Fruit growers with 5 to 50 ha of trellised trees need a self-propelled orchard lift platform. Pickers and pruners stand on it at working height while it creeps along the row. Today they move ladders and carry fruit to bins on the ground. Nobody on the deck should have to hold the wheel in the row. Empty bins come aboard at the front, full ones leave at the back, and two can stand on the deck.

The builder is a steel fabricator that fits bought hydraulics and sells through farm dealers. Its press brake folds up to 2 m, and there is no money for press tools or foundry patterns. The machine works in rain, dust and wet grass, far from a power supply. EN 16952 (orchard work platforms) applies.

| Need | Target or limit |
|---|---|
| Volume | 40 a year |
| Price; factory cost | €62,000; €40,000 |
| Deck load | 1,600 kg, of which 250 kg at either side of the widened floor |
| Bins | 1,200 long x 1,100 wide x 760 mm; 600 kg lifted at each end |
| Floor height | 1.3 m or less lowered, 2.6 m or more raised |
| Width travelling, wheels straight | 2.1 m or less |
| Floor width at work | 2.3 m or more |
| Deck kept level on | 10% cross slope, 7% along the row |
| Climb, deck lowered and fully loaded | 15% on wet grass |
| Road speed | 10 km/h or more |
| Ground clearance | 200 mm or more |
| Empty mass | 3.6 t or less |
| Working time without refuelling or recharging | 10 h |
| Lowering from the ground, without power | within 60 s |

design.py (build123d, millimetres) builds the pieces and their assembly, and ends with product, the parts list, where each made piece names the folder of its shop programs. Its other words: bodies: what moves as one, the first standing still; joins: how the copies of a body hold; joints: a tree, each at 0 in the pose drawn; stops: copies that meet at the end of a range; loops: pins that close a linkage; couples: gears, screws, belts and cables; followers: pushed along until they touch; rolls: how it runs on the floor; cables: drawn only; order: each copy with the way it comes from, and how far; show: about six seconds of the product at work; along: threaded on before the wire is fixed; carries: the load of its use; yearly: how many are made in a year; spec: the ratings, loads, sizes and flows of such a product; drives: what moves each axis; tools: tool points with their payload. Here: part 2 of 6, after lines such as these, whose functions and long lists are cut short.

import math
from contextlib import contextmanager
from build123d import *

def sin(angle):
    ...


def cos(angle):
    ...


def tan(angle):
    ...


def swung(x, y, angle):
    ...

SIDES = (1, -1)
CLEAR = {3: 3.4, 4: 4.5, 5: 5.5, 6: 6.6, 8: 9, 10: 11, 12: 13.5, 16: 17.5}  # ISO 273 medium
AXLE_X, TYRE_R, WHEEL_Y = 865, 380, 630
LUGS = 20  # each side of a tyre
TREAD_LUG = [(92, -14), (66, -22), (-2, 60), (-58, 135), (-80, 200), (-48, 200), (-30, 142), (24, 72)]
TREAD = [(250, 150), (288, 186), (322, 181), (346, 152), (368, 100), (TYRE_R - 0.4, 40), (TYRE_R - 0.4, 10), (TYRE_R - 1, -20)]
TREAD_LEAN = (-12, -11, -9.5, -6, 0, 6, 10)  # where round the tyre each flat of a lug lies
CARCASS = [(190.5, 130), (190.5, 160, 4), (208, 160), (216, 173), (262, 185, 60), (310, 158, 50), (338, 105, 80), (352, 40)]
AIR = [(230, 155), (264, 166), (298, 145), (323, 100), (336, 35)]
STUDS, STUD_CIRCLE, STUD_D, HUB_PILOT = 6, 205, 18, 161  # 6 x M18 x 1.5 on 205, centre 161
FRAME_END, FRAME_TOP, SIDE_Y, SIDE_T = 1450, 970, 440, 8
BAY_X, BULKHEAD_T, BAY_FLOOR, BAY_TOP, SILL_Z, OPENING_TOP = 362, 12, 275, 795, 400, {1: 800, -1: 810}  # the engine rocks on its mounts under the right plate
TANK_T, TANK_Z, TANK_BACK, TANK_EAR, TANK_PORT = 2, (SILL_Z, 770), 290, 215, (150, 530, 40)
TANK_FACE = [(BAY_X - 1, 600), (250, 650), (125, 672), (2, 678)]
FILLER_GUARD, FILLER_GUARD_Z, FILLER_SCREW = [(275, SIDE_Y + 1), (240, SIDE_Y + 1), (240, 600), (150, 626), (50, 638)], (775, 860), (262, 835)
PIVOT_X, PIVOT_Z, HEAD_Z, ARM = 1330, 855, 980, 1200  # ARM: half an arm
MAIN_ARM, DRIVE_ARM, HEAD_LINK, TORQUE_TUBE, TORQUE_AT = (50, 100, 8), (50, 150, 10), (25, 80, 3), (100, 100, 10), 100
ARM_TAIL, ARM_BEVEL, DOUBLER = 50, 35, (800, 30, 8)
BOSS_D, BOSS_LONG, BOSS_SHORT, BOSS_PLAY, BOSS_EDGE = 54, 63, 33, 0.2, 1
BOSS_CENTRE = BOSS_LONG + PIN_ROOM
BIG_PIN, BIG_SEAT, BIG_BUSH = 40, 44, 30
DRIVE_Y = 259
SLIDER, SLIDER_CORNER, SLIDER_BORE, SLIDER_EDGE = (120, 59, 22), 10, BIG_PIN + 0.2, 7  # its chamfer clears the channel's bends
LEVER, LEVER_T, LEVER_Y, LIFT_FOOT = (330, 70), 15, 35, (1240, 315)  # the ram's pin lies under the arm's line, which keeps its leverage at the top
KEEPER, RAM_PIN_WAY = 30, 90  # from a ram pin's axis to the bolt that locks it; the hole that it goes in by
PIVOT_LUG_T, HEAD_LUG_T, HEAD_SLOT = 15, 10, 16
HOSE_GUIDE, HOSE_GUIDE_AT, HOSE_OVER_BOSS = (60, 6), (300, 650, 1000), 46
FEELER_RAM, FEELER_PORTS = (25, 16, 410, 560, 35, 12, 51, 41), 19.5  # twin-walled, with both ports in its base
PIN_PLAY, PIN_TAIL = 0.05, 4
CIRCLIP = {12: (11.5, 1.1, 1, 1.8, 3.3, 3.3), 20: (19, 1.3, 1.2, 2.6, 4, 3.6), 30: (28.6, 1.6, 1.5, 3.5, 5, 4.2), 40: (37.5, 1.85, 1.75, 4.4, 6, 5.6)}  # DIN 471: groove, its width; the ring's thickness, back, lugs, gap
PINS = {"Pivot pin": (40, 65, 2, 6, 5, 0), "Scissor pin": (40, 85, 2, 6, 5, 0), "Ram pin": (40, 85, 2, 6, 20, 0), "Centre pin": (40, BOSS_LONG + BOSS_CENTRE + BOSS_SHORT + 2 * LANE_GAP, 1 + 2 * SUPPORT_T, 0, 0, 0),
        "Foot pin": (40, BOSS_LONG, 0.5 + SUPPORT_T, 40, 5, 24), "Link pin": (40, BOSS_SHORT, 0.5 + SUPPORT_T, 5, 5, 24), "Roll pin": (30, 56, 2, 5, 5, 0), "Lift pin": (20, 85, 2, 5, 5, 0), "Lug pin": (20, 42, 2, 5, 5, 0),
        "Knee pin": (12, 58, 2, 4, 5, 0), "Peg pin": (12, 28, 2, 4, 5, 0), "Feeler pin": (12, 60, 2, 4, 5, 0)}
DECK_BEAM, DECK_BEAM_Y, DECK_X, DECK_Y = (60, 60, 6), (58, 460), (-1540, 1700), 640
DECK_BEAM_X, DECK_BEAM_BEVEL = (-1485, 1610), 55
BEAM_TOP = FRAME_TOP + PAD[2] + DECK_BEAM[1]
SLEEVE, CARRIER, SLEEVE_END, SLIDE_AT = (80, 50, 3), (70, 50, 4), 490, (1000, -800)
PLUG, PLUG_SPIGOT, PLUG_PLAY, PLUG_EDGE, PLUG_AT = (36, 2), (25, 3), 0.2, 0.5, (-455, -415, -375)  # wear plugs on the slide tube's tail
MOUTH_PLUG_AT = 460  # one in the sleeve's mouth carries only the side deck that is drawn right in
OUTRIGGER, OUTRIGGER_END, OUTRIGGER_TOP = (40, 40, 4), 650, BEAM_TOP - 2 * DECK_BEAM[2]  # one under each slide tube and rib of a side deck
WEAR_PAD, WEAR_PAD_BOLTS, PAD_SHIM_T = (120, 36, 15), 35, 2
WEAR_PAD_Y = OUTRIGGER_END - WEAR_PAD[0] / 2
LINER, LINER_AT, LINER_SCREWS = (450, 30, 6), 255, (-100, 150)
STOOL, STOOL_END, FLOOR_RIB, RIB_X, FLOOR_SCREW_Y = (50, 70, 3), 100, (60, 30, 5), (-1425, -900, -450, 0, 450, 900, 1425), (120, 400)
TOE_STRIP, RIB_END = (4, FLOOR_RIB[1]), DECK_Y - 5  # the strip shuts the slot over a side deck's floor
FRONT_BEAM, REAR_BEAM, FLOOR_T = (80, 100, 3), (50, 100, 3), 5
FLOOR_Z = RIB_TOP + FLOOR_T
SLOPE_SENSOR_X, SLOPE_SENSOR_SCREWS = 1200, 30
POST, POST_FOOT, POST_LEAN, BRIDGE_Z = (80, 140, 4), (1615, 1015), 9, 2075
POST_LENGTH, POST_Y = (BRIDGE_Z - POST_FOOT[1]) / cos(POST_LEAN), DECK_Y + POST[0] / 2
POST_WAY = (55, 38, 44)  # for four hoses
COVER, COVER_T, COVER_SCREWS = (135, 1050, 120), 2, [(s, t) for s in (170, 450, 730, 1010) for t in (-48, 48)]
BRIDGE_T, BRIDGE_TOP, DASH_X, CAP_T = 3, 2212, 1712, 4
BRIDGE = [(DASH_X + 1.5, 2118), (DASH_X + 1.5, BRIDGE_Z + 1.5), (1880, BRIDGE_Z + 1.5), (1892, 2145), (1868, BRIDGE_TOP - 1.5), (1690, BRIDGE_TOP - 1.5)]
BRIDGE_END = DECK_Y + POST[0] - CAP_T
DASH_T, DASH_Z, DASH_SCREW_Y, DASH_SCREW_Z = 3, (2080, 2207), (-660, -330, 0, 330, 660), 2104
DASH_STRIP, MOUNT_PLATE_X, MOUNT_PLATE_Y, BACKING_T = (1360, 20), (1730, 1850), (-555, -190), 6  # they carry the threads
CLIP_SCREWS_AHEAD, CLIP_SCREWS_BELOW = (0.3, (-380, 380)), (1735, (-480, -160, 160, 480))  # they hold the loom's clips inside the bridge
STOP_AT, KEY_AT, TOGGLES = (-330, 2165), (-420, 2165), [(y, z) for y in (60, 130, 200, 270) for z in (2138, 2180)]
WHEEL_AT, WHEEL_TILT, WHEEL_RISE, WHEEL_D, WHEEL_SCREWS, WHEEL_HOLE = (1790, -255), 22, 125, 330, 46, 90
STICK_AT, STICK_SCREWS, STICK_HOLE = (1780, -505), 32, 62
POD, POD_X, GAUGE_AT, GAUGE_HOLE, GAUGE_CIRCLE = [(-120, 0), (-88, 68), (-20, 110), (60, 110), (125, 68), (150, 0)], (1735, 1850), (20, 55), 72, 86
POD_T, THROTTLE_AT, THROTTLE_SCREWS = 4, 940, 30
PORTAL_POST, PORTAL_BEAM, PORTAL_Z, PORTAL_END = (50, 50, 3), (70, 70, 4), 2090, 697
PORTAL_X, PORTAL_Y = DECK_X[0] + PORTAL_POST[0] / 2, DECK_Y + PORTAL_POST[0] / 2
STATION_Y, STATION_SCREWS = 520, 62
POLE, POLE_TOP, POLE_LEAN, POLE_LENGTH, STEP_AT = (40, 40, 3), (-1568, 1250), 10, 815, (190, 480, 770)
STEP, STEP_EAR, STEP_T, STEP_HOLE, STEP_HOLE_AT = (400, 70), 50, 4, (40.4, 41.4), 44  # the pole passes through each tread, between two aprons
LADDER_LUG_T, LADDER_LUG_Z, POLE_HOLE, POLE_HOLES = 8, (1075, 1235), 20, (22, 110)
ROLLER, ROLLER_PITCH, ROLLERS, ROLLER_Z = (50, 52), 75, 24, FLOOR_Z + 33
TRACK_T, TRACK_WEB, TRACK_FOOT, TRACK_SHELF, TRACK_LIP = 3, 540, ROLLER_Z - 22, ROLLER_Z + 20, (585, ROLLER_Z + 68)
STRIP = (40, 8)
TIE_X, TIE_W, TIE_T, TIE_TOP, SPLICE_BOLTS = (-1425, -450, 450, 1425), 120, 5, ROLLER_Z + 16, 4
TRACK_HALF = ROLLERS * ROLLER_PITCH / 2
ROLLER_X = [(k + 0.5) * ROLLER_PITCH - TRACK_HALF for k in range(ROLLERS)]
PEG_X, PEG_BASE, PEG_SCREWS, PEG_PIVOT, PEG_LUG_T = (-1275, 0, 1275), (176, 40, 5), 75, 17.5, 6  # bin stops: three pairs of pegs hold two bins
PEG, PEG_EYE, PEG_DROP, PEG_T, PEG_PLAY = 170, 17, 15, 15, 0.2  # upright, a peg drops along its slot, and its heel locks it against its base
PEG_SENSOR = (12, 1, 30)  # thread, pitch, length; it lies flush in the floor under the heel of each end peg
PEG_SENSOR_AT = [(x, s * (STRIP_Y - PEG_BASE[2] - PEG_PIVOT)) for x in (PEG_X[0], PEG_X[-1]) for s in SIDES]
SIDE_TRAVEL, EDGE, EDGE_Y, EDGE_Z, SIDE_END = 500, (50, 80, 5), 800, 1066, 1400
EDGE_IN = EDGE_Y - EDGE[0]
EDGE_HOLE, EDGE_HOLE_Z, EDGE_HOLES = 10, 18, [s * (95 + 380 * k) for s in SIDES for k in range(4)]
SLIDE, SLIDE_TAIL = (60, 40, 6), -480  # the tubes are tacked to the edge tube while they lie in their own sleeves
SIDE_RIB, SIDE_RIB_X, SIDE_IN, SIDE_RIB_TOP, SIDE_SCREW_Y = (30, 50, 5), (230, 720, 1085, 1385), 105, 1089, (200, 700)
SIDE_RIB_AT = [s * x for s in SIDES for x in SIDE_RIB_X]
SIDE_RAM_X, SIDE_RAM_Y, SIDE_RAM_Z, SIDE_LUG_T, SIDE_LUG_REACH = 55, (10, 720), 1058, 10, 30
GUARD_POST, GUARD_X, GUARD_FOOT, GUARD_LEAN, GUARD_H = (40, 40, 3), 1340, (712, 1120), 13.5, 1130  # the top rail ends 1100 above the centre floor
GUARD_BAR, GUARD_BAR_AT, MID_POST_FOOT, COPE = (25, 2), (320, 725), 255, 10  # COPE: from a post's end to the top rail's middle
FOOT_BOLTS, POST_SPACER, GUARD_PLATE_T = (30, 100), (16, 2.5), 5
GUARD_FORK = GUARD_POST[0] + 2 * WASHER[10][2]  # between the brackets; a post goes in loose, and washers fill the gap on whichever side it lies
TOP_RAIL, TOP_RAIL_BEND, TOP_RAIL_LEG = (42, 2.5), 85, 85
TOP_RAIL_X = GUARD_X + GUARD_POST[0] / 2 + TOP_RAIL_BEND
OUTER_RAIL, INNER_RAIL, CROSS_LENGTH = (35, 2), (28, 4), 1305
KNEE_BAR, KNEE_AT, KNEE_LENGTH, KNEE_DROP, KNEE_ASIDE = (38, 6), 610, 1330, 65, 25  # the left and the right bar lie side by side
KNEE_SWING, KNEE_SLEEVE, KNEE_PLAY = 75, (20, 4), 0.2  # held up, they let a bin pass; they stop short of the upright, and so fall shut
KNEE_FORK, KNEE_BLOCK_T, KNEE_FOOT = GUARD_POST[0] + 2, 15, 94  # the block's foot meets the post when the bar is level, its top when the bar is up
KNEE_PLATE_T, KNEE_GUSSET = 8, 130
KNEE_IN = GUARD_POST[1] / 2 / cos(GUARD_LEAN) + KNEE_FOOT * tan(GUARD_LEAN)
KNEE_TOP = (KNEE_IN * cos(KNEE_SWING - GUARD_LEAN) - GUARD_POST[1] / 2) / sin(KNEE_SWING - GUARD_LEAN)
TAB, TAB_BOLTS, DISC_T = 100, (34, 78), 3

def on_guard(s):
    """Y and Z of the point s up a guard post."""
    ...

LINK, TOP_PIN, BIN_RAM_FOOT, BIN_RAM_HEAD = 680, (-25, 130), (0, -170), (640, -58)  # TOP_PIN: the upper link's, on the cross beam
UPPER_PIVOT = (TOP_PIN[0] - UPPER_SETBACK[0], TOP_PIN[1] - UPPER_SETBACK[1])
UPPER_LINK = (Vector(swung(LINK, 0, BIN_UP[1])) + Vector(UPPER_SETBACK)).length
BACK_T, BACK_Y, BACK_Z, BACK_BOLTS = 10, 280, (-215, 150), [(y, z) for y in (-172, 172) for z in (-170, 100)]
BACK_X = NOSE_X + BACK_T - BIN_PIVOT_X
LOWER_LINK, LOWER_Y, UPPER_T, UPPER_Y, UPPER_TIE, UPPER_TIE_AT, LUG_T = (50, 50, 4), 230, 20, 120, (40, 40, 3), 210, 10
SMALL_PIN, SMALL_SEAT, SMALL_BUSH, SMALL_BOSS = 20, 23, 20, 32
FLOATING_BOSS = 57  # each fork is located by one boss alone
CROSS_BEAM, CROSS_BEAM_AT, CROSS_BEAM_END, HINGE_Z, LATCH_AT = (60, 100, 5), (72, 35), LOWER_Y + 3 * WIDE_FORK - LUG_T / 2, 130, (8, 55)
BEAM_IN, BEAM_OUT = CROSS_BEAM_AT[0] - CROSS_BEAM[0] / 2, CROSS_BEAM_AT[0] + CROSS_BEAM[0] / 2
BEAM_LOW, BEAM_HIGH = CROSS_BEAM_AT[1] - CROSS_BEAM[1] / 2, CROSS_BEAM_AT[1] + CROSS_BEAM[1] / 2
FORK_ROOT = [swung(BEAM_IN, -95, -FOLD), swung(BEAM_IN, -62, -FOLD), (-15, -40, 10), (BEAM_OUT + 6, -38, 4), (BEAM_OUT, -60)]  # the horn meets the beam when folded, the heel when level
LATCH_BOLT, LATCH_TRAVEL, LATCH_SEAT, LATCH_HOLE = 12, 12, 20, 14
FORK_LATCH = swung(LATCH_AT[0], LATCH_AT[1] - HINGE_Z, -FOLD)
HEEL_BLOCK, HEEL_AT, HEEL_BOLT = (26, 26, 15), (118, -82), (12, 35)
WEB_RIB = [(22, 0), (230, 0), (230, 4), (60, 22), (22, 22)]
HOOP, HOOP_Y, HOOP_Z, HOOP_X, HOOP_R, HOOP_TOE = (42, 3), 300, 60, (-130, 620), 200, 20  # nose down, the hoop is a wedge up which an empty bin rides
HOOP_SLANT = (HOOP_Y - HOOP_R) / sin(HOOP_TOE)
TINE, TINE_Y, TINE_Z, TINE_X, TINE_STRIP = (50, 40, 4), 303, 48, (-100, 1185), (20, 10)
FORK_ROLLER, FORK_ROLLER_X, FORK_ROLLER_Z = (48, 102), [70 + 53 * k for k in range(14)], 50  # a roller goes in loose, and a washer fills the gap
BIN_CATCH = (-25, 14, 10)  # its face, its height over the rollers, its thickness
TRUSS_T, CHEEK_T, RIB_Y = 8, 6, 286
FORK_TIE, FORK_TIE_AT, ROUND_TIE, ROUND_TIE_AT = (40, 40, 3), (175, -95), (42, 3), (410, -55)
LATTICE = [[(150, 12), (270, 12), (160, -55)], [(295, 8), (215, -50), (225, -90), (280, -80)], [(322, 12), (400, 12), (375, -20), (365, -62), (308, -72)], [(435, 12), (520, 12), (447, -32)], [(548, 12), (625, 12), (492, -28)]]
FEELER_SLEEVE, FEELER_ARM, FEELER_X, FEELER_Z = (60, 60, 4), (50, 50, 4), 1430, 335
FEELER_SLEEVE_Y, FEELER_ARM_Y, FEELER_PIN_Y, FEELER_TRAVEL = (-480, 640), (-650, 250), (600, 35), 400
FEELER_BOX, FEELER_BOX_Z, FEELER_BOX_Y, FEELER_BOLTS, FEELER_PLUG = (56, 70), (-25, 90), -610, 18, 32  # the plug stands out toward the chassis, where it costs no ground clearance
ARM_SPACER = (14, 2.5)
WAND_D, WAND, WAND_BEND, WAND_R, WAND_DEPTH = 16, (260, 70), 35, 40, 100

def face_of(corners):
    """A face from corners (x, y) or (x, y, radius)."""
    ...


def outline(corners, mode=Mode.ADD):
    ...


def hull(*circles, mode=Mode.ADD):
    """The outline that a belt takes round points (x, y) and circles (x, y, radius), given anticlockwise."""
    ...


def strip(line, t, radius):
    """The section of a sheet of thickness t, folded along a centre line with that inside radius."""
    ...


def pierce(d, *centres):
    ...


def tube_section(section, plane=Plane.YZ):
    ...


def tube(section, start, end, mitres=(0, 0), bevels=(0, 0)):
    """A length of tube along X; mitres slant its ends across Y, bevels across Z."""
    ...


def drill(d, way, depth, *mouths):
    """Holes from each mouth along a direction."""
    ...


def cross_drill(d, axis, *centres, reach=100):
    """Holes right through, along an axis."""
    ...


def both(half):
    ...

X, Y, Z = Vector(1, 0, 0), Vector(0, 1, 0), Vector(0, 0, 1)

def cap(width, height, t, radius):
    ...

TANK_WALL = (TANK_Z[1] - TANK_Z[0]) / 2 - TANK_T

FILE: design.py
def make_tank_back():
    with BuildPart() as back:
        with BuildSketch():
            strip([(TANK_FACE[-1][0] + TANK_T / 2, TANK_FACE[-1][1] - 1.2), (TANK_FACE[-1][0] + TANK_T / 2, TANK_BACK), (BAY_X - TANK_T, TANK_BACK)], TANK_T, 3)
        extrude(amount=TANK_WALL, both=True)
        cross_drill(TANK_PORT[2], Y, (TANK_PORT[0], TANK_BACK, 0), reach=5)  # return
    return back.part


def make_tank_end():
    with BuildPart() as end:
        with BuildSketch():
            outline([(TANK_FACE[-1][0], TANK_BACK - 1, 5), (BAY_X, TANK_BACK - 1), *[(x + (x > TANK_FACE[-1][0]), y + 1) for x, y in TANK_FACE]])
            pierce(TANK_PORT[2], TANK_PORT[:2])
        extrude(amount=TANK_T / 2, both=True)
    return end.part


def make_filler_guard():
    with BuildPart() as guard:
        with BuildSketch(Plane.XY.offset(FILLER_GUARD_Z[0])):
            strip(FILLER_GUARD + [(-x, y) for x, y in FILLER_GUARD[::-1]], TANK_T, 3)
        extrude(amount=FILLER_GUARD_Z[1] - FILLER_GUARD_Z[0])
        cross_drill(CLEAR[6], Y, *[(s * FILLER_SCREW[0], SIDE_Y, FILLER_SCREW[1]) for s in SIDES], reach=5)
    return guard.part


# ======================================================================== pins and bosses

def pin(name):
    """Its head bears at z = 0 and its shank points down. A pin without a head has a groove at each end."""
    d, grip, play, head, rim, stub = PINS[name]
    r, floor, width = (d - PIN_PLAY) / 2, CIRCLIP[d][0] / 2, CIRCLIP[d][1]
    groove = [(r, 0), (floor, 0), (floor, width), (r, width), (r, width + PIN_TAIL - 1), (r - 1, width + PIN_TAIL), (0, width + PIN_TAIL)]
    rim += d / 2
    top = groove if not head else [(r, 0), (rim, 0), (rim, head), (r, head), (r, head + stub - 1), (r - 1, head + stub), (0, head + stub)] if stub else [(r, 0), (rim, 0), (rim, head - 1), (rim - 1, head), (0, head)]
    with BuildPart() as part:
        with BuildSketch(Plane.XZ):
            outline([(x, -grip - play - z) for x, z in groove[::-1]] + top)
        revolve()
        if rim > KEEPER:
            cross_drill(CLEAR[8], Z, (KEEPER, 0, 0))
    return part.part


def make_pivot_pin():
    return pin("Pivot pin")


def make_scissor_pin():
    return pin("Scissor pin")


def make_ram_pin():  # a bolt through its flange stops it turning, so that only the ram's bush wears
    return pin("Ram pin")


def make_centre_pin():
    return pin("Centre pin")


def make_foot_pin():
    return pin("Foot pin")


def make_link_pin():
    return pin("Link pin")


def make_roll_pin():
    return pin("Roll pin")


def make_lift_pin():
    return pin("Lift pin")


def make_lug_pin():
    return pin("Lug pin")


def make_knee_pin():
    return pin("Knee pin")


def make_peg_pin():
    return pin("Peg pin")


def make_feeler_pin():
    return pin("Feeler pin")


def boss(hole, seat, length):
    with BuildPart() as part:
        Cylinder((hole - BOSS_PLAY) / 2, length)
        Hole(seat / 2)
        chamfer(part.edges().filter_by(GeomType.CIRCLE).sort_by(SortBy.RADIUS)[:2], BOSS_EDGE)
    return part.part


def make_arm_boss():
    return boss(BOSS_D, BIG_SEAT, BOSS_LONG)


def make_centre_boss():
    return boss(BOSS_D, BIG_SEAT, BOSS_CENTRE)


def make_short_boss():
    return boss(BOSS_D, BIG_SEAT, BOSS_SHORT)


def make_lift_boss():
    return boss(SMALL_BOSS, SMALL_SEAT, BOSS_LONG)


def make_floating_boss():
    return boss(SMALL_BOSS, SMALL_SEAT, FLOATING_BOSS)


# ======================================================================== scissors

def make_main_arm():
    with BuildPart() as arm:
        tube(MAIN_ARM, *both(ARM + ARM_TAIL), bevels=(-ARM_BEVEL, -ARM_BEVEL))
        cross_drill(BOSS_D, Y, *[(x, 0, 0) for x in (-ARM, 0, ARM)])
    return arm.part


def make_arm_doubler():
    length, width, t = DOUBLER
    with BuildPart() as doubler:
        with BuildSketch():
            outline([(s * x, s * y, 3) for s in SIDES for x, y in ((length / 2 - 60, -width / 2), (length / 2, -5), (length / 2, 5), (length / 2 - 60, width / 2))])
        extrude(amount=t / 2, both=True)
    return doubler.part


def make_hose_guide():
    size, t = HOSE_GUIDE
    with BuildPart() as guide:
        with BuildSketch():
            outline([(0, -size / 2), (size, -size / 2, 20), (size, size / 2, 20), (0, size / 2)])
            pierce(POST_WAY[2], (size / 2, 0))
        extrude(amount=t / 2, both=True)
    return guide.part


def make_drive_arm():
    with BuildPart() as arm:
        tube(DRIVE_ARM, TORQUE_AT - TORQUE_TUBE[0] / 2 - 10, ARM + ARM_TAIL)
        cross_drill(BOSS_D, Y, (ARM, 0, 0))
    return arm.part


def make_head_link():
    with BuildPart() as link:
        tube(HEAD_LINK, -ARM_TAIL + 10, ARM + ARM_TAIL - 10, bevels=(0, -20))
        cross_drill(BOSS_D, Y, (0, 0, 0), (ARM, 0, 0))
    return link.part


def make_torque_tube():
    with BuildPart() as part:
        tube(TORQUE_TUBE, *both(DRIVE_Y - DRIVE_ARM[0] / 2))
    return part.part


def make_ram_lever():
    with BuildPart() as lever:
        with BuildSketch():
            hull((*LEVER, 42), (TORQUE_AT - 40, 40, 40), (TORQUE_AT - 40, -40, 40), (TORQUE_AT + 40, -40, 40))
            with Locations((TORQUE_AT, 0)):
                RectangleRounded(TORQUE_TUBE[0] + 0.4, TORQUE_TUBE[1] + 0.4, 2 * TORQUE_TUBE[2], mode=Mode.SUBTRACT)
            pierce(BIG_PIN, LEVER)
            pierce(8, (LEVER[0] - KEEPER, LEVER[1]))
        extrude(amount=LEVER_T / 2, both=True)
    return lever.part


def make_pivot_lug():
    with BuildPart() as lug:
        with BuildSketch():
            hull((0, 0, 42), (TORQUE_AT - 10, -TORQUE_TUBE[1] / 2), (TORQUE_AT - 10, TORQUE_TUBE[1] / 2))
            with Locations((TORQUE_AT, 0)):
                RectangleRounded(TORQUE_TUBE[0], TORQUE_TUBE[1] + 4, 2 * TORQUE_TUBE[2], mode=Mode.SUBTRACT)
            with Locations((TORQUE_AT, 0)):
                Rectangle(TORQUE_TUBE[0] - 16, 2 * TORQUE_TUBE[1], mode=Mode.SUBTRACT)
            pierce(BIG_PIN, (0, 0))
        extrude(amount=PIVOT_LUG_T / 2, both=True)
    return lug.part


def make_slider():
    with BuildPart() as slider:
        with BuildSketch():
            RectangleRounded(SLIDER[0], SLIDER[1], SLIDER_CORNER)
            pierce(SLIDER_BORE, (0, 0))
        extrude(amount=SLIDER[2] / 2, both=True)
        chamfer(slider.faces().sort_by(Axis.Z)[-1].outer_wire().edges(), SLIDER_EDGE)
    return slider.part


def make_head_lug():
    with BuildPart() as lug:
        with BuildSketch():
            hull((0, 0, 36), (CARRIER[0] / 2, BEAM_TOP - HEAD_Z), (-CARRIER[0] / 2, BEAM_TOP - HEAD_Z))
            pierce(BIG_PIN, (0, 0))
        extrude(amount=HEAD_LUG_T / 2, both=True)
    return lug.part


def make_slotted_lug():
    """The rear heads move apart from the front ones as the deck pitches."""
    with BuildPart() as lug:
        with BuildSketch():
            hull((-2, 0, 36), (HEAD_SLOT, 0, 36), (CARRIER[0] / 2, BEAM_TOP - HEAD_Z), (-CARRIER[0] / 2, BEAM_TOP - HEAD_Z))
            hull((-2, 0, BIG_PIN / 2 + 0.1), (HEAD_SLOT, 0, BIG_PIN / 2 + 0.1), mode=Mode.SUBTRACT)
        extrude(amount=HEAD_LUG_T / 2, both=True)
    return lug.part


# ======================================================================== centre deck

def plain_tube(section, start, end):
    with BuildPart() as part:
        tube(section, start, end)
    return part.part


def make_deck_beam():
    with BuildPart() as beam:
        tube(DECK_BEAM, *DECK_BEAM_X, bevels=both(DECK_BEAM_BEVEL))
    return beam.part


def make_head_carrier():
    return plain_tube(CARRIER, *both(SLEEVE_END))


def make_sleeve():
    with BuildPart() as sleeve:
        tube(SLEEVE, *both(SLEEVE_END))
        drill(PLUG_SPIGOT[0], Z, 2 * SLEEVE[2], (MOUTH_PLUG_AT, 0, -SLEEVE[1] / 2))
        for s in SIDES:
            drill(6, -Y * s, 2 * SLEEVE[2], *[(LINER_AT + s * x, s * SLEEVE[0] / 2, 0) for x in LINER_SCREWS])
    return sleeve.part


def make_wear_plug():
    with BuildPart() as plug:
        Cylinder(PLUG[0] / 2, PLUG[1], align=(Align.CENTER, Align.CENTER, Align.MIN))
        Cylinder((PLUG_SPIGOT[0] - PLUG_PLAY) / 2, PLUG_SPIGOT[1], align=(Align.CENTER, Align.CENTER, Align.MAX))
        chamfer(plug.edges().sort_by(Axis.Z)[0], PLUG_EDGE)
    return plug.part


def make_sleeve_liner():  # it floats on the tips of two screws, shut in by the slide tube
    with BuildPart() as liner:
        with BuildSketch():
            RectangleRounded(*LINER[:2], 3)
            pierce(CLEAR[6], *[(x, 0) for x in LINER_SCREWS])
        extrude(amount=LINER[2])
    return liner.part


def make_outrigger():
    bolts = [WEAR_PAD_Y + s * WEAR_PAD_BOLTS for s in SIDES]
    with BuildPart() as outrigger:
        tube(OUTRIGGER, DECK_BEAM_Y[1] + DECK_BEAM[0] / 2, OUTRIGGER_END)
        drill(8, Z, 2 * OUTRIGGER[2], *[(y, 0, -OUTRIGGER[1] / 2) for y in bolts])
        drill(CLEAR[8], -Z, 2 * OUTRIGGER[2], *[(y, 0, OUTRIGGER[1] / 2) for y in bolts])
    return outrigger.part


def pad(t):
    with BuildPart() as plate:
        with BuildSketch():
            RectangleRounded(*WEAR_PAD[:2], 3)
            pierce(CLEAR[8], *[(s * WEAR_PAD_BOLTS, 0) for s in SIDES])
        extrude(amount=t)
    return plate.part


def make_wear_pad():  # it lies on the tips of two bolts, and comes out sideways with the side deck in place
    return pad(WEAR_PAD[2])


def make_pad_shim():  # more or fewer set the slide tube in the middle of its sleeve, and take up wear
    return pad(PAD_SHIM_T)


def make_toe_strip():
    with BuildPart() as bar:
        with BuildSketch(Plane.YZ):
            Rectangle(*TOE_STRIP)
        extrude(amount=RIB_X[-1] + FLOOR_RIB[0] / 2, both=True)
    return bar.part


def make_stool():
    return plain_tube(STOOL, *both(STOOL_END))


def make_floor_rib():
    with BuildPart() as rib:
        tube(FLOOR_RIB, *both(RIB_END))
        drill(5, -Z, 2 * FLOOR_RIB[2], *[(s * y, 0, FLOOR_RIB[1] / 2) for s in SIDES for y in FLOOR_SCREW_Y])
    return rib.part


def make_front_beam():
    return plain_tube(FRONT_BEAM, *both(DECK_Y))


def make_rear_beam():
    return plain_tube(REAR_BEAM, *both(DECK_Y))


def make_sensor_plate():
    with BuildPart() as plate:
        with BuildSketch():
            RectangleRounded(100, 2 * STOOL_END, 5)
            pierce(6, *[(s * SLOPE_SENSOR_SCREWS, 0) for s in SIDES])
        extrude(amount=6)
    return plate.part


def make_centre_floor():  # five-bar tread plate, drawn smooth
    with BuildPart() as floor:
        with BuildSketch():
            outline([(x, y, 3) for x, y in ((DECK_X[0] + 6, 2 - DECK_Y), (DECK_X[1] - 6, 2 - DECK_Y), (DECK_X[1] - 6, DECK_Y - 2), (DECK_X[0] + 6, DECK_Y - 2))])
            pierce(CLEAR[5], *[(x, s * y) for x in RIB_X for s in SIDES for y in FLOOR_SCREW_Y])
            pierce(PEG_SENSOR[0], *PEG_SENSOR_AT)
        extrude(amount=FLOOR_T)
    return floor.part


def bridge_post(side):
    """X up the post, Y to the left, Z toward the rear."""
    with BuildPart() as post:
        tube(POST, 0, POST_LENGTH, bevels=(-POST_LEAN, -POST_LEAN))
        drill(4, side * Y, 2 * POST[2], *[(s, -side * POST[0] / 2, t) for s, t in COVER_SCREWS])
        drill(50, side * Y, 2 * POST[2], *[(s, -side * POST[0] / 2, 0) for s in (310, 870)])  # to reach the hoses
        drill(POST_WAY[2], side * Y, 2 * POST[2], (POST_WAY[0], -side * POST[0] / 2, POST_WAY[1]))
        if side < 0:
            drill(10, -Z, 2 * POST[2], (THROTTLE_AT, 0, POST[1] / 2))
            drill(4, -Z, 2 * POST[2], *[(THROTTLE_AT + s * THROTTLE_SCREWS, 0, POST[1] / 2) for s in SIDES])
    return post.part


def make_left_bridge_post():
    return bridge_post(1)


def make_right_bridge_post():
    return bridge_post(-1)


def make_post_cover():
    with BuildPart() as cover:
        with BuildSketch():
            outline([(x, y, 4) for x, y in ((COVER[0], -COVER[2] / 2), (COVER[1], -COVER[2] / 2), (COVER[1], COVER[2] / 2), (COVER[0], COVER[2] / 2))])
            pierce(CLEAR[4], *COVER_SCREWS)
        extrude(amount=COVER_T / 2, both=True)
    return cover.part


def round_about(centre, reach):
    return [(centre[0] + a * reach, centre[1] + b * reach) for a in SIDES for b in SIDES]


def clip_screws():
    """Where the screws in the bridge's face and underside bear, and the way that they look."""
    (share, ahead), (x, below) = CLIP_SCREWS_AHEAD, CLIP_SCREWS_BELOW
    foot, knee = [Vector(x, 0, z) for x, z in BRIDGE[2:4]]
    out = Y.cross(knee - foot).normalized()
    return (out, [foot + (knee - foot) * share + out * BRIDGE_T / 2 + Y * y for y in ahead]), (-Z, [(x, y, BRIDGE_Z) for y in below])


def make_bridge_beam():
    with BuildPart() as beam:
        with BuildSketch(Plane.XZ):
            strip(BRIDGE, BRIDGE_T, 3)
        extrude(amount=BRIDGE_END, both=True)
        top = lambda d, *centres: drill(d, -Z, 2 * BRIDGE_T, *[(x, y, BRIDGE_TOP) for x, y in centres])
        top(WHEEL_HOLE, WHEEL_AT)
        top(STICK_HOLE, STICK_AT)
        top(30, (sum(POD_X) / 2, GAUGE_AT[0]))
        top(CLEAR[6], *round_about(WHEEL_AT, WHEEL_SCREWS), *round_about(STICK_AT, STICK_SCREWS))
        drill(56, Z, 2 * BRIDGE_T, *[(POST_FOOT[0] + POST_LENGTH * sin(POST_LEAN), s * (POST_Y - 3), BRIDGE_Z) for s in SIDES])
        drill(CLEAR[5], X, 2 * BRIDGE_T, *[(DASH_X, y, DASH_SCREW_Z) for y in DASH_SCREW_Y])
        for out, heads in clip_screws():
            drill(5, -out, 2 * BRIDGE_T, *heads)
    return beam.part


def make_dash_strip():
    with BuildPart() as bar:
        with BuildSketch():
            RectangleRounded(*DASH_STRIP, 3)
            pierce(5, *[(y, 0) for y in DASH_SCREW_Y])
        extrude(amount=BACKING_T)
    return bar.part


def make_mount_plate():
    with BuildPart() as plate:
        with BuildSketch():
            with Locations((sum(MOUNT_PLATE_X) / 2, sum(MOUNT_PLATE_Y) / 2)):
                RectangleRounded(MOUNT_PLATE_X[1] - MOUNT_PLATE_X[0], MOUNT_PLATE_Y[1] - MOUNT_PLATE_Y[0], 5)
            pierce(WHEEL_HOLE, WHEEL_AT)
            pierce(STICK_HOLE, STICK_AT)
            pierce(6, *round_about(WHEEL_AT, WHEEL_SCREWS), *round_about(STICK_AT, STICK_SCREWS))
        extrude(amount=BACKING_T)
    return plate.part


def make_bridge_cap():
    with BuildPart() as plate:
        with BuildSketch():
            outline([(DASH_X, BRIDGE_Z), (BRIDGE[2][0] + 1, BRIDGE_Z, 6), (BRIDGE[3][0] + 2, BRIDGE[3][1], 6), (BRIDGE[4][0] + 1, BRIDGE_TOP, 6), (DASH_X + 20, BRIDGE_TOP, 6), (DASH_X, BRIDGE_TOP - 8)])
        extrude(amount=CAP_T / 2, both=True)
    return plate.part


def make_dash_panel():
    with BuildPart() as panel:
        with BuildSketch():
            with Locations((0, sum(DASH_Z) / 2)):
                RectangleRounded(2 * BRIDGE_END - 4, DASH_Z[1] - DASH_Z[0], 4)
            pierce(CLEAR[5], *[(y, DASH_SCREW_Z) for y in DASH_SCREW_Y])
            pierce(22.3, STOP_AT, KEY_AT)  # IEC 60947-5-1 panel holes
            pierce(12.2, *TOGGLES)
        extrude(amount=DASH_T)
    return panel.part


def make_pod_cowl():
    with BuildPart() as cowl:
        with BuildSketch():
            strip([(y, z + 0.42 * (z == 0)) for y, z in POD], 2, 3)
        extrude(amount=(POD_X[1] - POD_X[0]) / 2, both=True)
    return cowl.part


def pod_wall(gauge):
    with BuildPart() as wall:
        with BuildSketch():
            outline([(y + math.copysign(1, y), z + (z > 0), 5 * (z > 0)) for y, z in POD])
            if gauge:
                pierce(GAUGE_HOLE, GAUGE_AT)
                with Locations(GAUGE_AT), PolarLocations(GAUGE_CIRCLE / 2, 3, 30):
                    Circle(2, mode=Mode.SUBTRACT)
        extrude(amount=POD_T / 2, both=True)
    return wall.part


def make_pod_front():
    return pod_wall(False)


def make_pod_face():
    return pod_wall(True)


def make_portal_post():
    return plain_tube(PORTAL_POST, BEAM_TOP, PORTAL_Z)


def make_portal_beam():
    with BuildPart() as beam:
        tube(PORTAL_BEAM, *both(PORTAL_END))
        drill(4, Y, 2 * PORTAL_BEAM[2], *[(STATION_Y + s * STATION_SCREWS, -PORTAL_BEAM[0] / 2, 0) for s in SIDES])
        drill(16, Y, 2 * PORTAL_BEAM[2], (STATION_Y, -PORTAL_BEAM[0] / 2, 0))
        drill(25, Z, 2 * PORTAL_BEAM[2], (PORTAL_Y, 0, -PORTAL_BEAM[1] / 2))
    return beam.part


def make_portal_cap():
    return cap(PORTAL_BEAM[0], PORTAL_BEAM[1], CAP_T, 2 * PORTAL_BEAM[2])


def make_ladder_pole():
    with BuildPart() as pole:
        tube(POLE, 0, POLE_LENGTH)
        drill(POLE_HOLE, Z, 2 * POLE[2], *[(x, 0, -POLE[1] / 2) for x in POLE_HOLES])
    return pole.part


def make_ladder_lug():
    """Fills the wedge between the portal post and the pole."""
    pole = lambda z: POLE_TOP[0] + POLE[0] / 2 / cos(POLE_LEAN) - (POLE_TOP[1] - z) * tan(POLE_LEAN)
    with BuildPart() as lug:
        with BuildSketch():
            outline([(DECK_X[0], z) for z in LADDER_LUG_Z] + [(pole(z), z) for z in LADDER_LUG_Z[::-1]])
        extrude(amount=LADDER_LUG_T / 2, both=True)
    return lug.part


def make_ladder_step():
    with BuildPart() as step:
        with BuildSketch():
            strip([(-STEP[0] / 2, STEP_EAR), (-STEP[0] / 2, 0), (STEP[0] / 2, 0), (STEP[0] / 2, STEP_EAR)], STEP_T, 5)
        extrude(amount=STEP[1])
        with BuildSketch(Plane.XZ), Locations((0, STEP_HOLE_AT)):
            RectangleRounded(*STEP_HOLE, 2 * POLE[2])
        extrude(amount=STEP_T, both=True, mode=Mode.SUBTRACT)
    return step.part


def make_step_apron():
    with BuildPart() as apron:
        with BuildSketch():
            outline([(-STEP[0] / 2 + 8, 0), (-STEP[0] / 2 + 8, -12), (-60, -40, 20), (60, -40, 20), (STEP[0] / 2 - 8, -12), (STEP[0] / 2 - 8, 0)])
        extrude(amount=STEP_T)
    return apron.part


# ======================================================================== bin track

def make_roller_rail():
    with BuildPart() as rail:
        with BuildSketch(Plane.YZ):
            web = TRACK_WEB + TRACK_T / 2
            strip([(web, TRACK_FOOT), (web, TRACK_SHELF), (TRACK_LIP[0], TRACK_SHELF), TRACK_LIP], TRACK_T, 3)
        extrude(amount=TRACK_HALF - 1, both=True)
        cross_drill(CLEAR[8], Y, *[(x, TRACK_WEB, ROLLER_Z) for x in ROLLER_X], reach=5)
    return rail.part


def make_roller_strip():
    with BuildPart() as bar:
        with BuildSketch():
            RectangleRounded(2 * TRACK_HALF - 2, STRIP[0], 4)
            pierce(8, *[(x, 0) for x in ROLLER_X])
            pierce(8, *[(x + s * PEG_SCREWS - TRACK_HALF, 0) for x in PEG_X for s in SIDES if x + s * PEG_SCREWS > 0])
        extrude(amount=STRIP[1] / 2, both=True)
    return bar.part


def make_track_tie():
    leg = TRACK_WEB + TRACK_T + TIE_T / 2
    with BuildPart() as tie:
        with BuildSketch(Plane.YZ):
            strip([(5, FLOOR_Z + TIE_T / 2), (leg, FLOOR_Z + TIE_T / 2), (leg, TIE_TOP - 2)], TIE_T, 5.5)
        extrude(amount=TIE_W / 2, both=True)
        cross_drill(CLEAR[8], Y, *[(s * ROLLER_PITCH / 2, leg, ROLLER_Z) for s in SIDES], reach=5)
        cross_drill(CLEAR[5], Z, *[(0, y, FLOOR_Z) for y in FLOOR_SCREW_Y], reach=10)
    return tie.part


def make_strip_foot():
    with BuildPart() as foot:
        with BuildSketch():
            low, high = FLOOR_Z + TIE_T - ROLLER_Z, TIE_TOP - ROLLER_Z
            outline([(-TIE_W / 2, low), (TIE_W / 2, low), (TIE_W / 2, high, 4), (-TIE_W / 2, high, 4)])
            pierce(CLEAR[8], *[(s * ROLLER_PITCH / 2, 0) for s in SIDES])
        extrude(amount=TIE_T / 2, both=True)
    return foot.part


def make_splice_plate():
    """Its foot stands on the floor, over the middle rib."""
    half, foot, low = SPLICE_BOLTS * ROLLER_PITCH / 2, FLOOR_RIB[0] / 2, FLOOR_Z - ROLLER_Z
    with BuildPart() as plate:
        with BuildSketch():
            right = [(foot, low), (foot, low + 6), (half, low + 6, 4), (half, 14, 4)]
            outline(right + [(-c[0], *c[1:]) for c in right[::-1]])
            with GridLocations(ROLLER_PITCH, 0, SPLICE_BOLTS, 1):
                Circle(CLEAR[8] / 2, mode=Mode.SUBTRACT)
        extrude(amount=TIE_T / 2, both=True)
    return plate.part


def make_peg_base():
    with BuildPart() as base:
        with BuildSketch():
            RectangleRounded(*PEG_BASE[:2], 4)
            pierce(CLEAR[8], *[(s * x, 0) for s in SIDES for x in (ROLLER_PITCH / 2, PEG_SCREWS)])  # the inner two clear the rollers' bolts
        extrude(amount=PEG_BASE[2] / 2, both=True)
    return base.part


def make_peg_lug():
    with BuildPart() as lug:
        with BuildSketch():
            hull((0, 0, PEG_EYE - 1), (PEG_PIVOT, -PEG_BASE[1] / 2), (PEG_PIVOT, PEG_BASE[1] / 2))
            pierce(PINS["Peg pin"][0], (0, 0))
        extrude(amount=PEG_LUG_T / 2, both=True)
    return lug.part


def make_bin_peg():
    with BuildPart() as peg:
        with BuildSketch():
            hull((0, 0, PEG_EYE), (PEG, 0, PEG_EYE))
            with Locations((PEG_DROP / 2, 0)):
                SlotCenterToCenter(PEG_DROP, PINS["Peg pin"][0] + PEG_PLAY, mode=Mode.SUBTRACT)
        extrude(amount=PEG_T / 2, both=True)
    return peg.part


# ======================================================================== side decks and guards

def make_edge_tube():
    with BuildPart() as edge:
        tube(EDGE, *both(SIDE_END - EDGE[0] / 2), mitres=(45, -45))
        drill(EDGE_HOLE, -Y, 2 * EDGE[2], *[(x, EDGE[0] / 2, EDGE_HOLE_Z) for x in EDGE_HOLES])
    return edge.part


def make_edge_cap():
    return cap(round(EDGE[0] / cos(45)), EDGE[1], CAP_T, 2 * EDGE[2])


def make_slide_tube():
    with BuildPart() as slide:
        tube(SLIDE, SLIDE_TAIL, EDGE_IN)
        drill(PLUG_SPIGOT[0], -Z, 2 * SLIDE[2], *[(y, 0, SLIDE[1] / 2) for y in PLUG_AT])
    return slide.part


def make_side_rib():
    with BuildPart() as rib:
        tube(SIDE_RIB, SIDE_IN, EDGE_IN)
        drill(5, -Z, 2 * SIDE_RIB[2], *[(y, 0, SIDE_RIB[1] / 2) for y in SIDE_SCREW_Y])
    return rib.part


def make_side_ram_lug():
    with BuildPart() as lug:
        with BuildSketch():
            hull((0, 0, 20), (SIDE_LUG_REACH, -32), (SIDE_LUG_REACH, 32))
            pierce(SMALL_PIN, (0, 0))
        extrude(amount=SIDE_LUG_T / 2, both=True)
    return lug.part


def make_side_floor():  # five-bar tread plate, drawn smooth
    notch = [GUARD_X + x for x in both(GUARD_FORK / 2 + GUARD_PLATE_T + 2)]
    with BuildPart() as floor:
        with BuildSketch():
            half = [(SIDE_END, SIDE_IN + 5, 3), (SIDE_END, EDGE_IN - 1, 3), (notch[1], EDGE_IN - 1), (notch[1], 672, 2), (notch[0], 672, 2), (notch[0], EDGE_IN - 1)]
            outline(half + [(-c[0], *c[1:]) for c in half[::-1]])
            pierce(CLEAR[5], *[(x, y) for x in SIDE_RIB_AT for y in SIDE_SCREW_Y])
        extrude(amount=FLOOR_T)
    return floor.part


def make_guard_bracket():
    top = EDGE_Z + EDGE[1] / 2
    with BuildPart() as bracket:
        with BuildSketch():
            outline([(678, 1040, 10), (EDGE_IN, 1040), (EDGE_IN, top), (EDGE_IN + 22, top), (on_guard(125)[0] + 22, on_guard(125)[1] - 4, 12), (on_guard(125)[0] - 26, on_guard(125)[1] + 6, 12), (678, top + 10, 30)])
            pierce(CLEAR[10], *[on_guard(s) for s in FOOT_BOLTS])
        extrude(amount=GUARD_PLATE_T / 2, both=True)
    return bracket.part


def make_guard_post():
    with BuildPart() as post:
        tube(GUARD_POST, 0, GUARD_H - COPE)
        cross_drill(TOP_RAIL[0], Y, (GUARD_H, 0, 0))
        cross_drill(POST_SPACER[0] + 0.25, Y, *[(s, 0, 0) for s in FOOT_BOLTS])
        cross_drill(KNEE_SLEEVE[0] + 0.25, Y, (KNEE_AT, 0, 0))
    return post.part


def make_post_spacer():
    return plain_tube(POST_SPACER, *both(GUARD_POST[0] / 2))


def make_knee_sleeve():
    with BuildPart() as sleeve:
        tube(KNEE_SLEEVE, *both(GUARD_POST[0] / 2))
        cross_drill(PINS["Knee pin"][0] + KNEE_PLAY, X, (0, 0, 0))
    return sleeve.part


def make_middle_post():
    with BuildPart() as post:
        tube(GUARD_POST, MID_POST_FOOT, GUARD_H - COPE)
        cross_drill(TOP_RAIL[0], Y, (GUARD_H, 0, 0))
    return post.part


def make_guard_bar():
    return plain_tube(GUARD_BAR, *both((GUARD_X - GUARD_POST[0]) / 2))

def make_top_rail():
    leg = -TOP_RAIL_BEND - TOP_RAIL_LEG
    with BuildPart() as rail:
        with BuildLine():
            FilletPolyline((-TOP_RAIL_X, leg), (-TOP_RAIL_X, 0), (TOP_RAIL_X, 0), (TOP_RAIL_X, leg), radius=TOP_RAIL_BEND)
        sweep(tube_section(TOP_RAIL, Plane((-TOP_RAIL_X, leg, 0), X, Y)))
    return rail.part


def make_rail_tab():
    with BuildPart() as tab:
        with BuildSketch():
            hull((0, 25), (0, -25), (TAB - 22, 0, 21))
            pierce(CLEAR[10], *[(x, 0) for x in TAB_BOLTS])
        extrude(amount=GUARD_PLATE_T / 2, both=True)
    return tab.part


def make_knee_plate():
    back = -KNEE_IN
    with BuildPart() as plate:
        with BuildSketch():
            hull((0, 0, 20), (back, KNEE_TOP), (back, -KNEE_FOOT), (back + 16, -KNEE_FOOT))
            pierce(PINS["Knee pin"][0], (0, 0))
        extrude(amount=KNEE_PLATE_T / 2, both=True)
    return plate.part


def make_knee_block():
    with BuildPart() as plate:
        with BuildSketch():
            near, far, height = -KNEE_FORK / 2 - KNEE_PLATE_T, KNEE_ASIDE + KNEE_BAR[0] / 2 + 6, KNEE_FOOT + KNEE_TOP
            outline([(near, 0), (far, 0, 10), (far, height, 10), (near, height)])
        extrude(amount=KNEE_BLOCK_T)
    return plate.part


def make_knee_gusset():
    with BuildPart() as gusset:
        with BuildSketch():
            outline([(0, 0), (KNEE_GUSSET, 0), (KNEE_GUSSET, 6), (0, KNEE_DROP - KNEE_BAR[0] / 2 - 2)])
        extrude(amount=KNEE_PLATE_T / 2, both=True)
    return gusset.part


def make_knee_bar():
    return plain_tube(KNEE_BAR, 0, KNEE_LENGTH)


def make_outer_cross_rail():
    return plain_tube(OUTER_RAIL, DISC_T, CROSS_LENGTH)


def make_inner_cross_rail():
    return plain_tube(INNER_RAIL, DISC_T, CROSS_LENGTH)


def end_disc(d):
    with BuildPart() as disc:
        with BuildSketch():
            Circle(d / 2)
        extrude(amount=DISC_T)
    return disc.part


def make_top_rail_cap():
    return end_disc(TOP_RAIL[0])


def make_rail_cap():
    return end_disc(OUTER_RAIL[0])


# ======================================================================== bin lifts

def make_lift_back_plate():
    with BuildPart() as plate:
        with BuildSketch():
            with Locations((0, sum(BACK_Z) / 2)):
                RectangleRounded(2 * BACK_Y, BACK_Z[1] - BACK_Z[0], 10)
            with Locations((0, 70)):
                RectangleRounded(85, 85, 8, rotation=45, mode=Mode.SUBTRACT)
            with Locations((0, -100)):
                RectangleRounded(240, 140, 30, mode=Mode.SUBTRACT)
            pierce(CLEAR[12], *BACK_BOLTS)
        extrude(amount=BACK_T / 2, both=True)
    return plate.part


def make_lift_cheek():
    with BuildPart() as cheek:
        with BuildSketch():
            outline([(BACK_X, BACK_Z[0] + 10), (32, BACK_Z[0] + 10, 30), (32, -120, 40), (42, -70, 40), (42, 30, 40), (-25, 65, 30), (-32, BACK_Z[1] - 10, 12), (BACK_X, BACK_Z[1] - 10)])
            pierce(SMALL_PIN, (0, 0), BIN_RAM_FOOT)
        extrude(amount=LUG_T / 2, both=True)
    return cheek.part


def upper_lug(ring):
    x, z = UPPER_PIVOT
    with BuildPart() as lug:
        with BuildSketch():
            hull((x, z, 30), (BACK_X, BACK_Z[1]), (BACK_X, 20))
            if ring:
                hull((x, z, 26), (TOP_PIN[0], TOP_PIN[1] + 50, 26))
                pierce(30, (TOP_PIN[0], TOP_PIN[1] + 52))
            pierce(SMALL_PIN, UPPER_PIVOT)
        extrude(amount=LUG_T / 2, both=True)
    return lug.part


def make_upper_lug():
    return upper_lug(False)


def make_ring_lug():
    return upper_lug(True)


def make_lower_link():
    with BuildPart() as link:
        tube(LOWER_LINK, -30, LINK + 30)
        cross_drill(SMALL_BOSS, Y, (0, 0, 0), (LINK, 0, 0))
    return link.part


def make_link_lug():
    x, z = BIN_RAM_HEAD
    with BuildPart() as lug:
        with BuildSketch():
            hull((x, z, 21), (x + 20, -LOWER_LINK[1] / 2), (x - 70, -LOWER_LINK[1] / 2))
            pierce(SMALL_PIN, BIN_RAM_HEAD)
        extrude(amount=LUG_T / 2, both=True)
    return lug.part


def make_upper_link():
    with BuildPart() as link:
        with BuildSketch():
            hull((0, 0, 28), (UPPER_TIE_AT, -42), (UPPER_LINK, 0, 28), (UPPER_TIE_AT, 36))
            pierce(SMALL_SEAT, (0, 0), (UPPER_LINK, 0))
        extrude(amount=UPPER_T / 2, both=True)
    return link.part


def make_upper_tie():
    return plain_tube(UPPER_TIE, *both(UPPER_Y - UPPER_T / 2))


def make_cross_beam():
    return plain_tube(CROSS_BEAM, *both(CROSS_BEAM_END))


def make_beam_end():
    with BuildPart() as plate:
        with BuildSketch():
            outline([(-20, BEAM_LOW, 12), (BEAM_OUT, BEAM_LOW, 10), (BEAM_OUT, BEAM_HIGH, 10), (26, BEAM_HIGH, 8), (26, HINGE_Z + 26, 25), (-26, HINGE_Z + 26, 25), (-26, 60, 50)])
            pierce(SMALL_PIN, (0, HINGE_Z))
            pierce(LATCH_SEAT, LATCH_AT)
        extrude(amount=LUG_T / 2, both=True)
    return plate.part


def beam_lug(*pins):
    """A lug on the cross beam's inner face, round one or two pins."""
    with BuildPart() as lug:
        with BuildSketch():
            hull((BEAM_IN, BEAM_LOW + 10), (BEAM_IN, BEAM_HIGH - 10), *[(x, z, 28) for x, z in pins])
            pierce(SMALL_PIN, *pins)
        extrude(amount=LUG_T / 2, both=True)
    return lug.part


def make_beam_lug():
    return beam_lug((0, 0))


def make_hinge_lug():
    return beam_lug((0, HINGE_Z), (0, 0))


def make_top_lug():
    """It takes the upper link's pull, and so reaches round onto the beam's top."""
    corner = 2 * CROSS_BEAM[2]
    with BuildPart() as lug:
        with BuildSketch():
            hull((BEAM_IN, BEAM_LOW + corner), (BEAM_OUT - corner, BEAM_HIGH), (BEAM_OUT - corner, BEAM_HIGH + 8), (*TOP_PIN, 28))
            with Locations(CROSS_BEAM_AT):
                RectangleRounded(*CROSS_BEAM[:2], corner, mode=Mode.SUBTRACT)
            pierce(SMALL_PIN, TOP_PIN)
        extrude(amount=LUG_T / 2, both=True)
    return lug.part


def make_fork_hoop():
    with BuildPart() as hoop:
        with BuildLine():
            leg = Line((HOOP_X[0], -HOOP_Y), (HOOP_X[1], -HOOP_Y))
            toe = JernArc(leg @ 1, leg % 1, HOOP_R, HOOP_TOE)
            slant = PolarLine(toe @ 1, HOOP_SLANT, HOOP_TOE)
            tip = JernArc(slant @ 1, slant % 1, HOOP_R, 180 - 2 * HOOP_TOE)
            slant = PolarLine(tip @ 1, HOOP_SLANT, 180 - HOOP_TOE)
            toe = JernArc(slant @ 1, slant % 1, HOOP_R, HOOP_TOE)
            Line(toe @ 1, (HOOP_X[0], HOOP_Y))
        sweep(tube_section(HOOP, Plane.YZ.offset(HOOP_X[0]).shift_origin((HOOP_X[0], -HOOP_Y, 0))))
    return hoop.part


def make_hoop_cap():
    return end_disc(HOOP[0])


def make_fork_web():
    top = HOOP_Z - HOOP[0] / 2
    with BuildPart() as web:
        with BuildSketch():
            outline([(HOOP_X[0] + 5, top), (HOOP_X[0] + 5, 10, 20), *FORK_ROOT, (BEAM_OUT, -132), (140, -132, 20), (HOOP_X[1], top - 10), (HOOP_X[1], top)])
            pierce(SMALL_BOSS, (0, 0))
        extrude(amount=LUG_T / 2, both=True)
    return web.part


def make_web_rib():
    with BuildPart() as rib:
        with BuildSketch():
            outline(WEB_RIB)
        extrude(amount=CHEEK_T / 2, both=True)
    return rib.part


def make_heel_block():
    with BuildPart() as heel:
        with BuildSketch():
            RectangleRounded(*HEEL_BLOCK[:2], 2)
            pierce(HEEL_BOLT[0], (0, 0))
        extrude(amount=HEEL_BLOCK[2] / 2, both=True)
    return heel.part


def make_latch_plate():
    with BuildPart() as plate:
        with BuildSketch():
            hull((0, 0, 28), (*FORK_LATCH, 20))
            pierce(SMALL_BOSS, (0, 0))
            pierce(LATCH_HOLE, FORK_LATCH)
        extrude(amount=CHEEK_T / 2, both=True)
    return plate.part


def make_tine():
    return plain_tube(TINE, *TINE_X)


def make_tine_strip():
    with BuildPart() as bar:
        with BuildSketch():
            with Locations(((FORK_ROLLER_X[0] + FORK_ROLLER_X[-1]) / 2, 0)):
                RectangleRounded(FORK_ROLLER_X[-1] - FORK_ROLLER_X[0] + 30, TINE_STRIP[0], 3)
            pierce(8, *[(x, 0) for x in FORK_ROLLER_X])
        extrude(amount=TINE_STRIP[1] / 2, both=True)
    return bar.part


def make_tine_cap():
    return cap(TINE[0] + 6, TINE[1] + 28, CHEEK_T, 5)


def make_bin_catch():  # a bin that leaves the track slides over its ramp and drops behind it
    face, rise, t = BIN_CATCH
    foot, top = TINE_Z + TINE[1] / 2, FORK_ROLLER_Z + FORK_ROLLER[0] / 2 + rise
    with BuildPart() as catch:
        with BuildSketch():
            outline([(TINE_X[0], foot), (face, foot), (face, top), (face - 12, top, 10), (TINE_X[0], foot + 3)])
        extrude(amount=t / 2, both=True)
    return catch.part


def make_tine_cheek():
    with BuildPart() as cheek:
        with BuildSketch():
            outline([(TINE_X[0] - 5, TINE_Z + 12, 4), (TINE_X[0] - 28, -60, 8), (-50, -60, 20), (0, -30, 30), (160, -30, 30), (800, TINE_Z - 14), (800, TINE_Z + 12)])
            pierce(SMALL_BOSS, (0, 0))
            pierce(LATCH_HOLE, FORK_LATCH)
        extrude(amount=CHEEK_T / 2, both=True)
    return cheek.part


def lattice():
    for window in LATTICE:
        outline([(x, z, 3) for x, z in window], Mode.SUBTRACT)
    pierce(ROUND_TIE[0] + 0.4, ROUND_TIE_AT)


def make_tine_rib():
    top = TINE_Z - TINE[1] / 2
    with BuildPart() as rib:
        with BuildSketch():
            outline([(TINE_X[0] + 5, top), (TINE_X[0] + 5, -30, 20), *FORK_ROOT, (BEAM_OUT, -132), (200, -132, 30), (440, -88, 30), (760, top - 10), (760, top)])
            lattice()
            pierce(SMALL_BOSS, (0, 0))
        extrude(amount=TRUSS_T / 2, both=True)
    return rib.part


def make_roller_truss():
    with BuildPart() as truss:
        with BuildSketch():
            first, last = FORK_ROLLER_X[0] - 22, FORK_ROLLER_X[-1] + 22
            outline([(first, FORK_ROLLER_Z + 16, 10), (first, 0, 20), (BEAM_OUT + 20, -36, 10), (BEAM_OUT + 30, -132, 15), (200, -132, 30), (440, -92, 30), (last, 22, 10), (last, FORK_ROLLER_Z + 16, 10)])
            lattice()
            with Locations(FORK_TIE_AT):
                RectangleRounded(FORK_TIE[0] + 0.4, FORK_TIE[1] + 0.4, 2 * FORK_TIE[2], mode=Mode.SUBTRACT)
            pierce(CLEAR[8], *[(x, FORK_ROLLER_Z) for x in FORK_ROLLER_X])
        extrude(amount=TRUSS_T / 2, both=True)
    return truss.part


def make_fork_tie():
    return plain_tube(FORK_TIE, *both(RIB_Y - TRUSS_T / 2))


def make_round_tie():
    return plain_tube(ROUND_TIE, *both(RIB_Y + TRUSS_T / 2))


# ======================================================================== row feeler

def make_feeler_sleeve():
    with BuildPart() as sleeve:
        tube(FEELER_SLEEVE, *FEELER_SLEEVE_Y)
        cross_drill(FEELER_RAM[5] + 0.2, Z, (FEELER_PIN_Y[0], 0, 0))
    return sleeve.part


def make_feeler_arm():
    with BuildPart() as arm:
        tube(FEELER_ARM, *FEELER_ARM_Y)
        cross_drill(FEELER_RAM[5], Z, (FEELER_PIN_Y[1], 0, 0))
        cross_drill(ARM_SPACER[0] + 0.25, Y, *[(FEELER_BOX_Y + s * FEELER_BOLTS, 0, 0) for s in SIDES])
    return arm.part


def make_arm_spacer():
    return plain_tube(ARM_SPACER, *both(FEELER_ARM[0] / 2))


def make_feeler_wand():
    with BuildPart() as wand:
        with BuildLine(Plane.XZ):
            run = WAND_R * tan(WAND_BEND / 2)
            FilletPolyline((0, 0), (0, WAND[0] + run), (-(WAND[1] + run) * sin(WAND_BEND), WAND[0] + run + (WAND[1] + run) * cos(WAND_BEND)), radius=WAND_R)
        with BuildSketch():
            Circle(WAND_D / 2)
        sweep()
    return wand.part


# ======================================================================== bought: wheels and axles

def turned(corners, axis=Axis.Y, mode=Mode.ADD):
    """Revolves an outline of (radius, place along the axis)."""
    plane = Plane.XY if axis == Axis.Y else Plane.XZ if axis == Axis.Z else Plane.YX
    add(Solid.revolve(plane * face_of(corners), 360, axis), mode=mode)


def prism(corners, plane, depth, mode=Mode.ADD):
    add(Solid.extrude(plane * face_of(corners), plane.z_dir * depth), mode=mode)


def hexagon(flats, plane, depth, mode=Mode.ADD):
    prism([swung(flats / 2 / cos(30), 0, 60 * k) for k in range(6)], plane, depth, mode)


def mirrored(half):
    return half + [(c[0], -c[1], *c[2:]) for c in half[::-1]]


def tread_lug(side):
    """A bar from the crown to the shoulder; its top follows the tread in flats."""
    with BuildPart() as lug:
        prism([(x, side * y) for x, y in TREAD_LUG], Plane.XY.offset(250), TYRE_R)
        for (r, y), (next_r, next_y), lean in zip(TREAD, TREAD[1:], TREAD_LEAN):
            split(bisect_by=Plane(Rot(Y=lean) * facing((0, side * y, r), (0, side * (r - next_r), next_y - y))))
    return lug.part


def make_tyre():
    lugs = [tread_lug(side) for side in SIDES]
    with BuildPart() as tyre:
        turned(mirrored(CARCASS))
        add([Rot(Y=180 * k / LUGS) * lugs[k % 2] for k in range(2 * LUGS)])
        turned(mirrored([(100, CARCASS[0][1]), CARCASS[0], *AIR]), mode=Mode.SUBTRACT)
    return tyre.part


STUD_AT = [swung(STUD_CIRCLE / 2, 0, 30 + 360 * k / STUDS) for k in range(STUDS)]
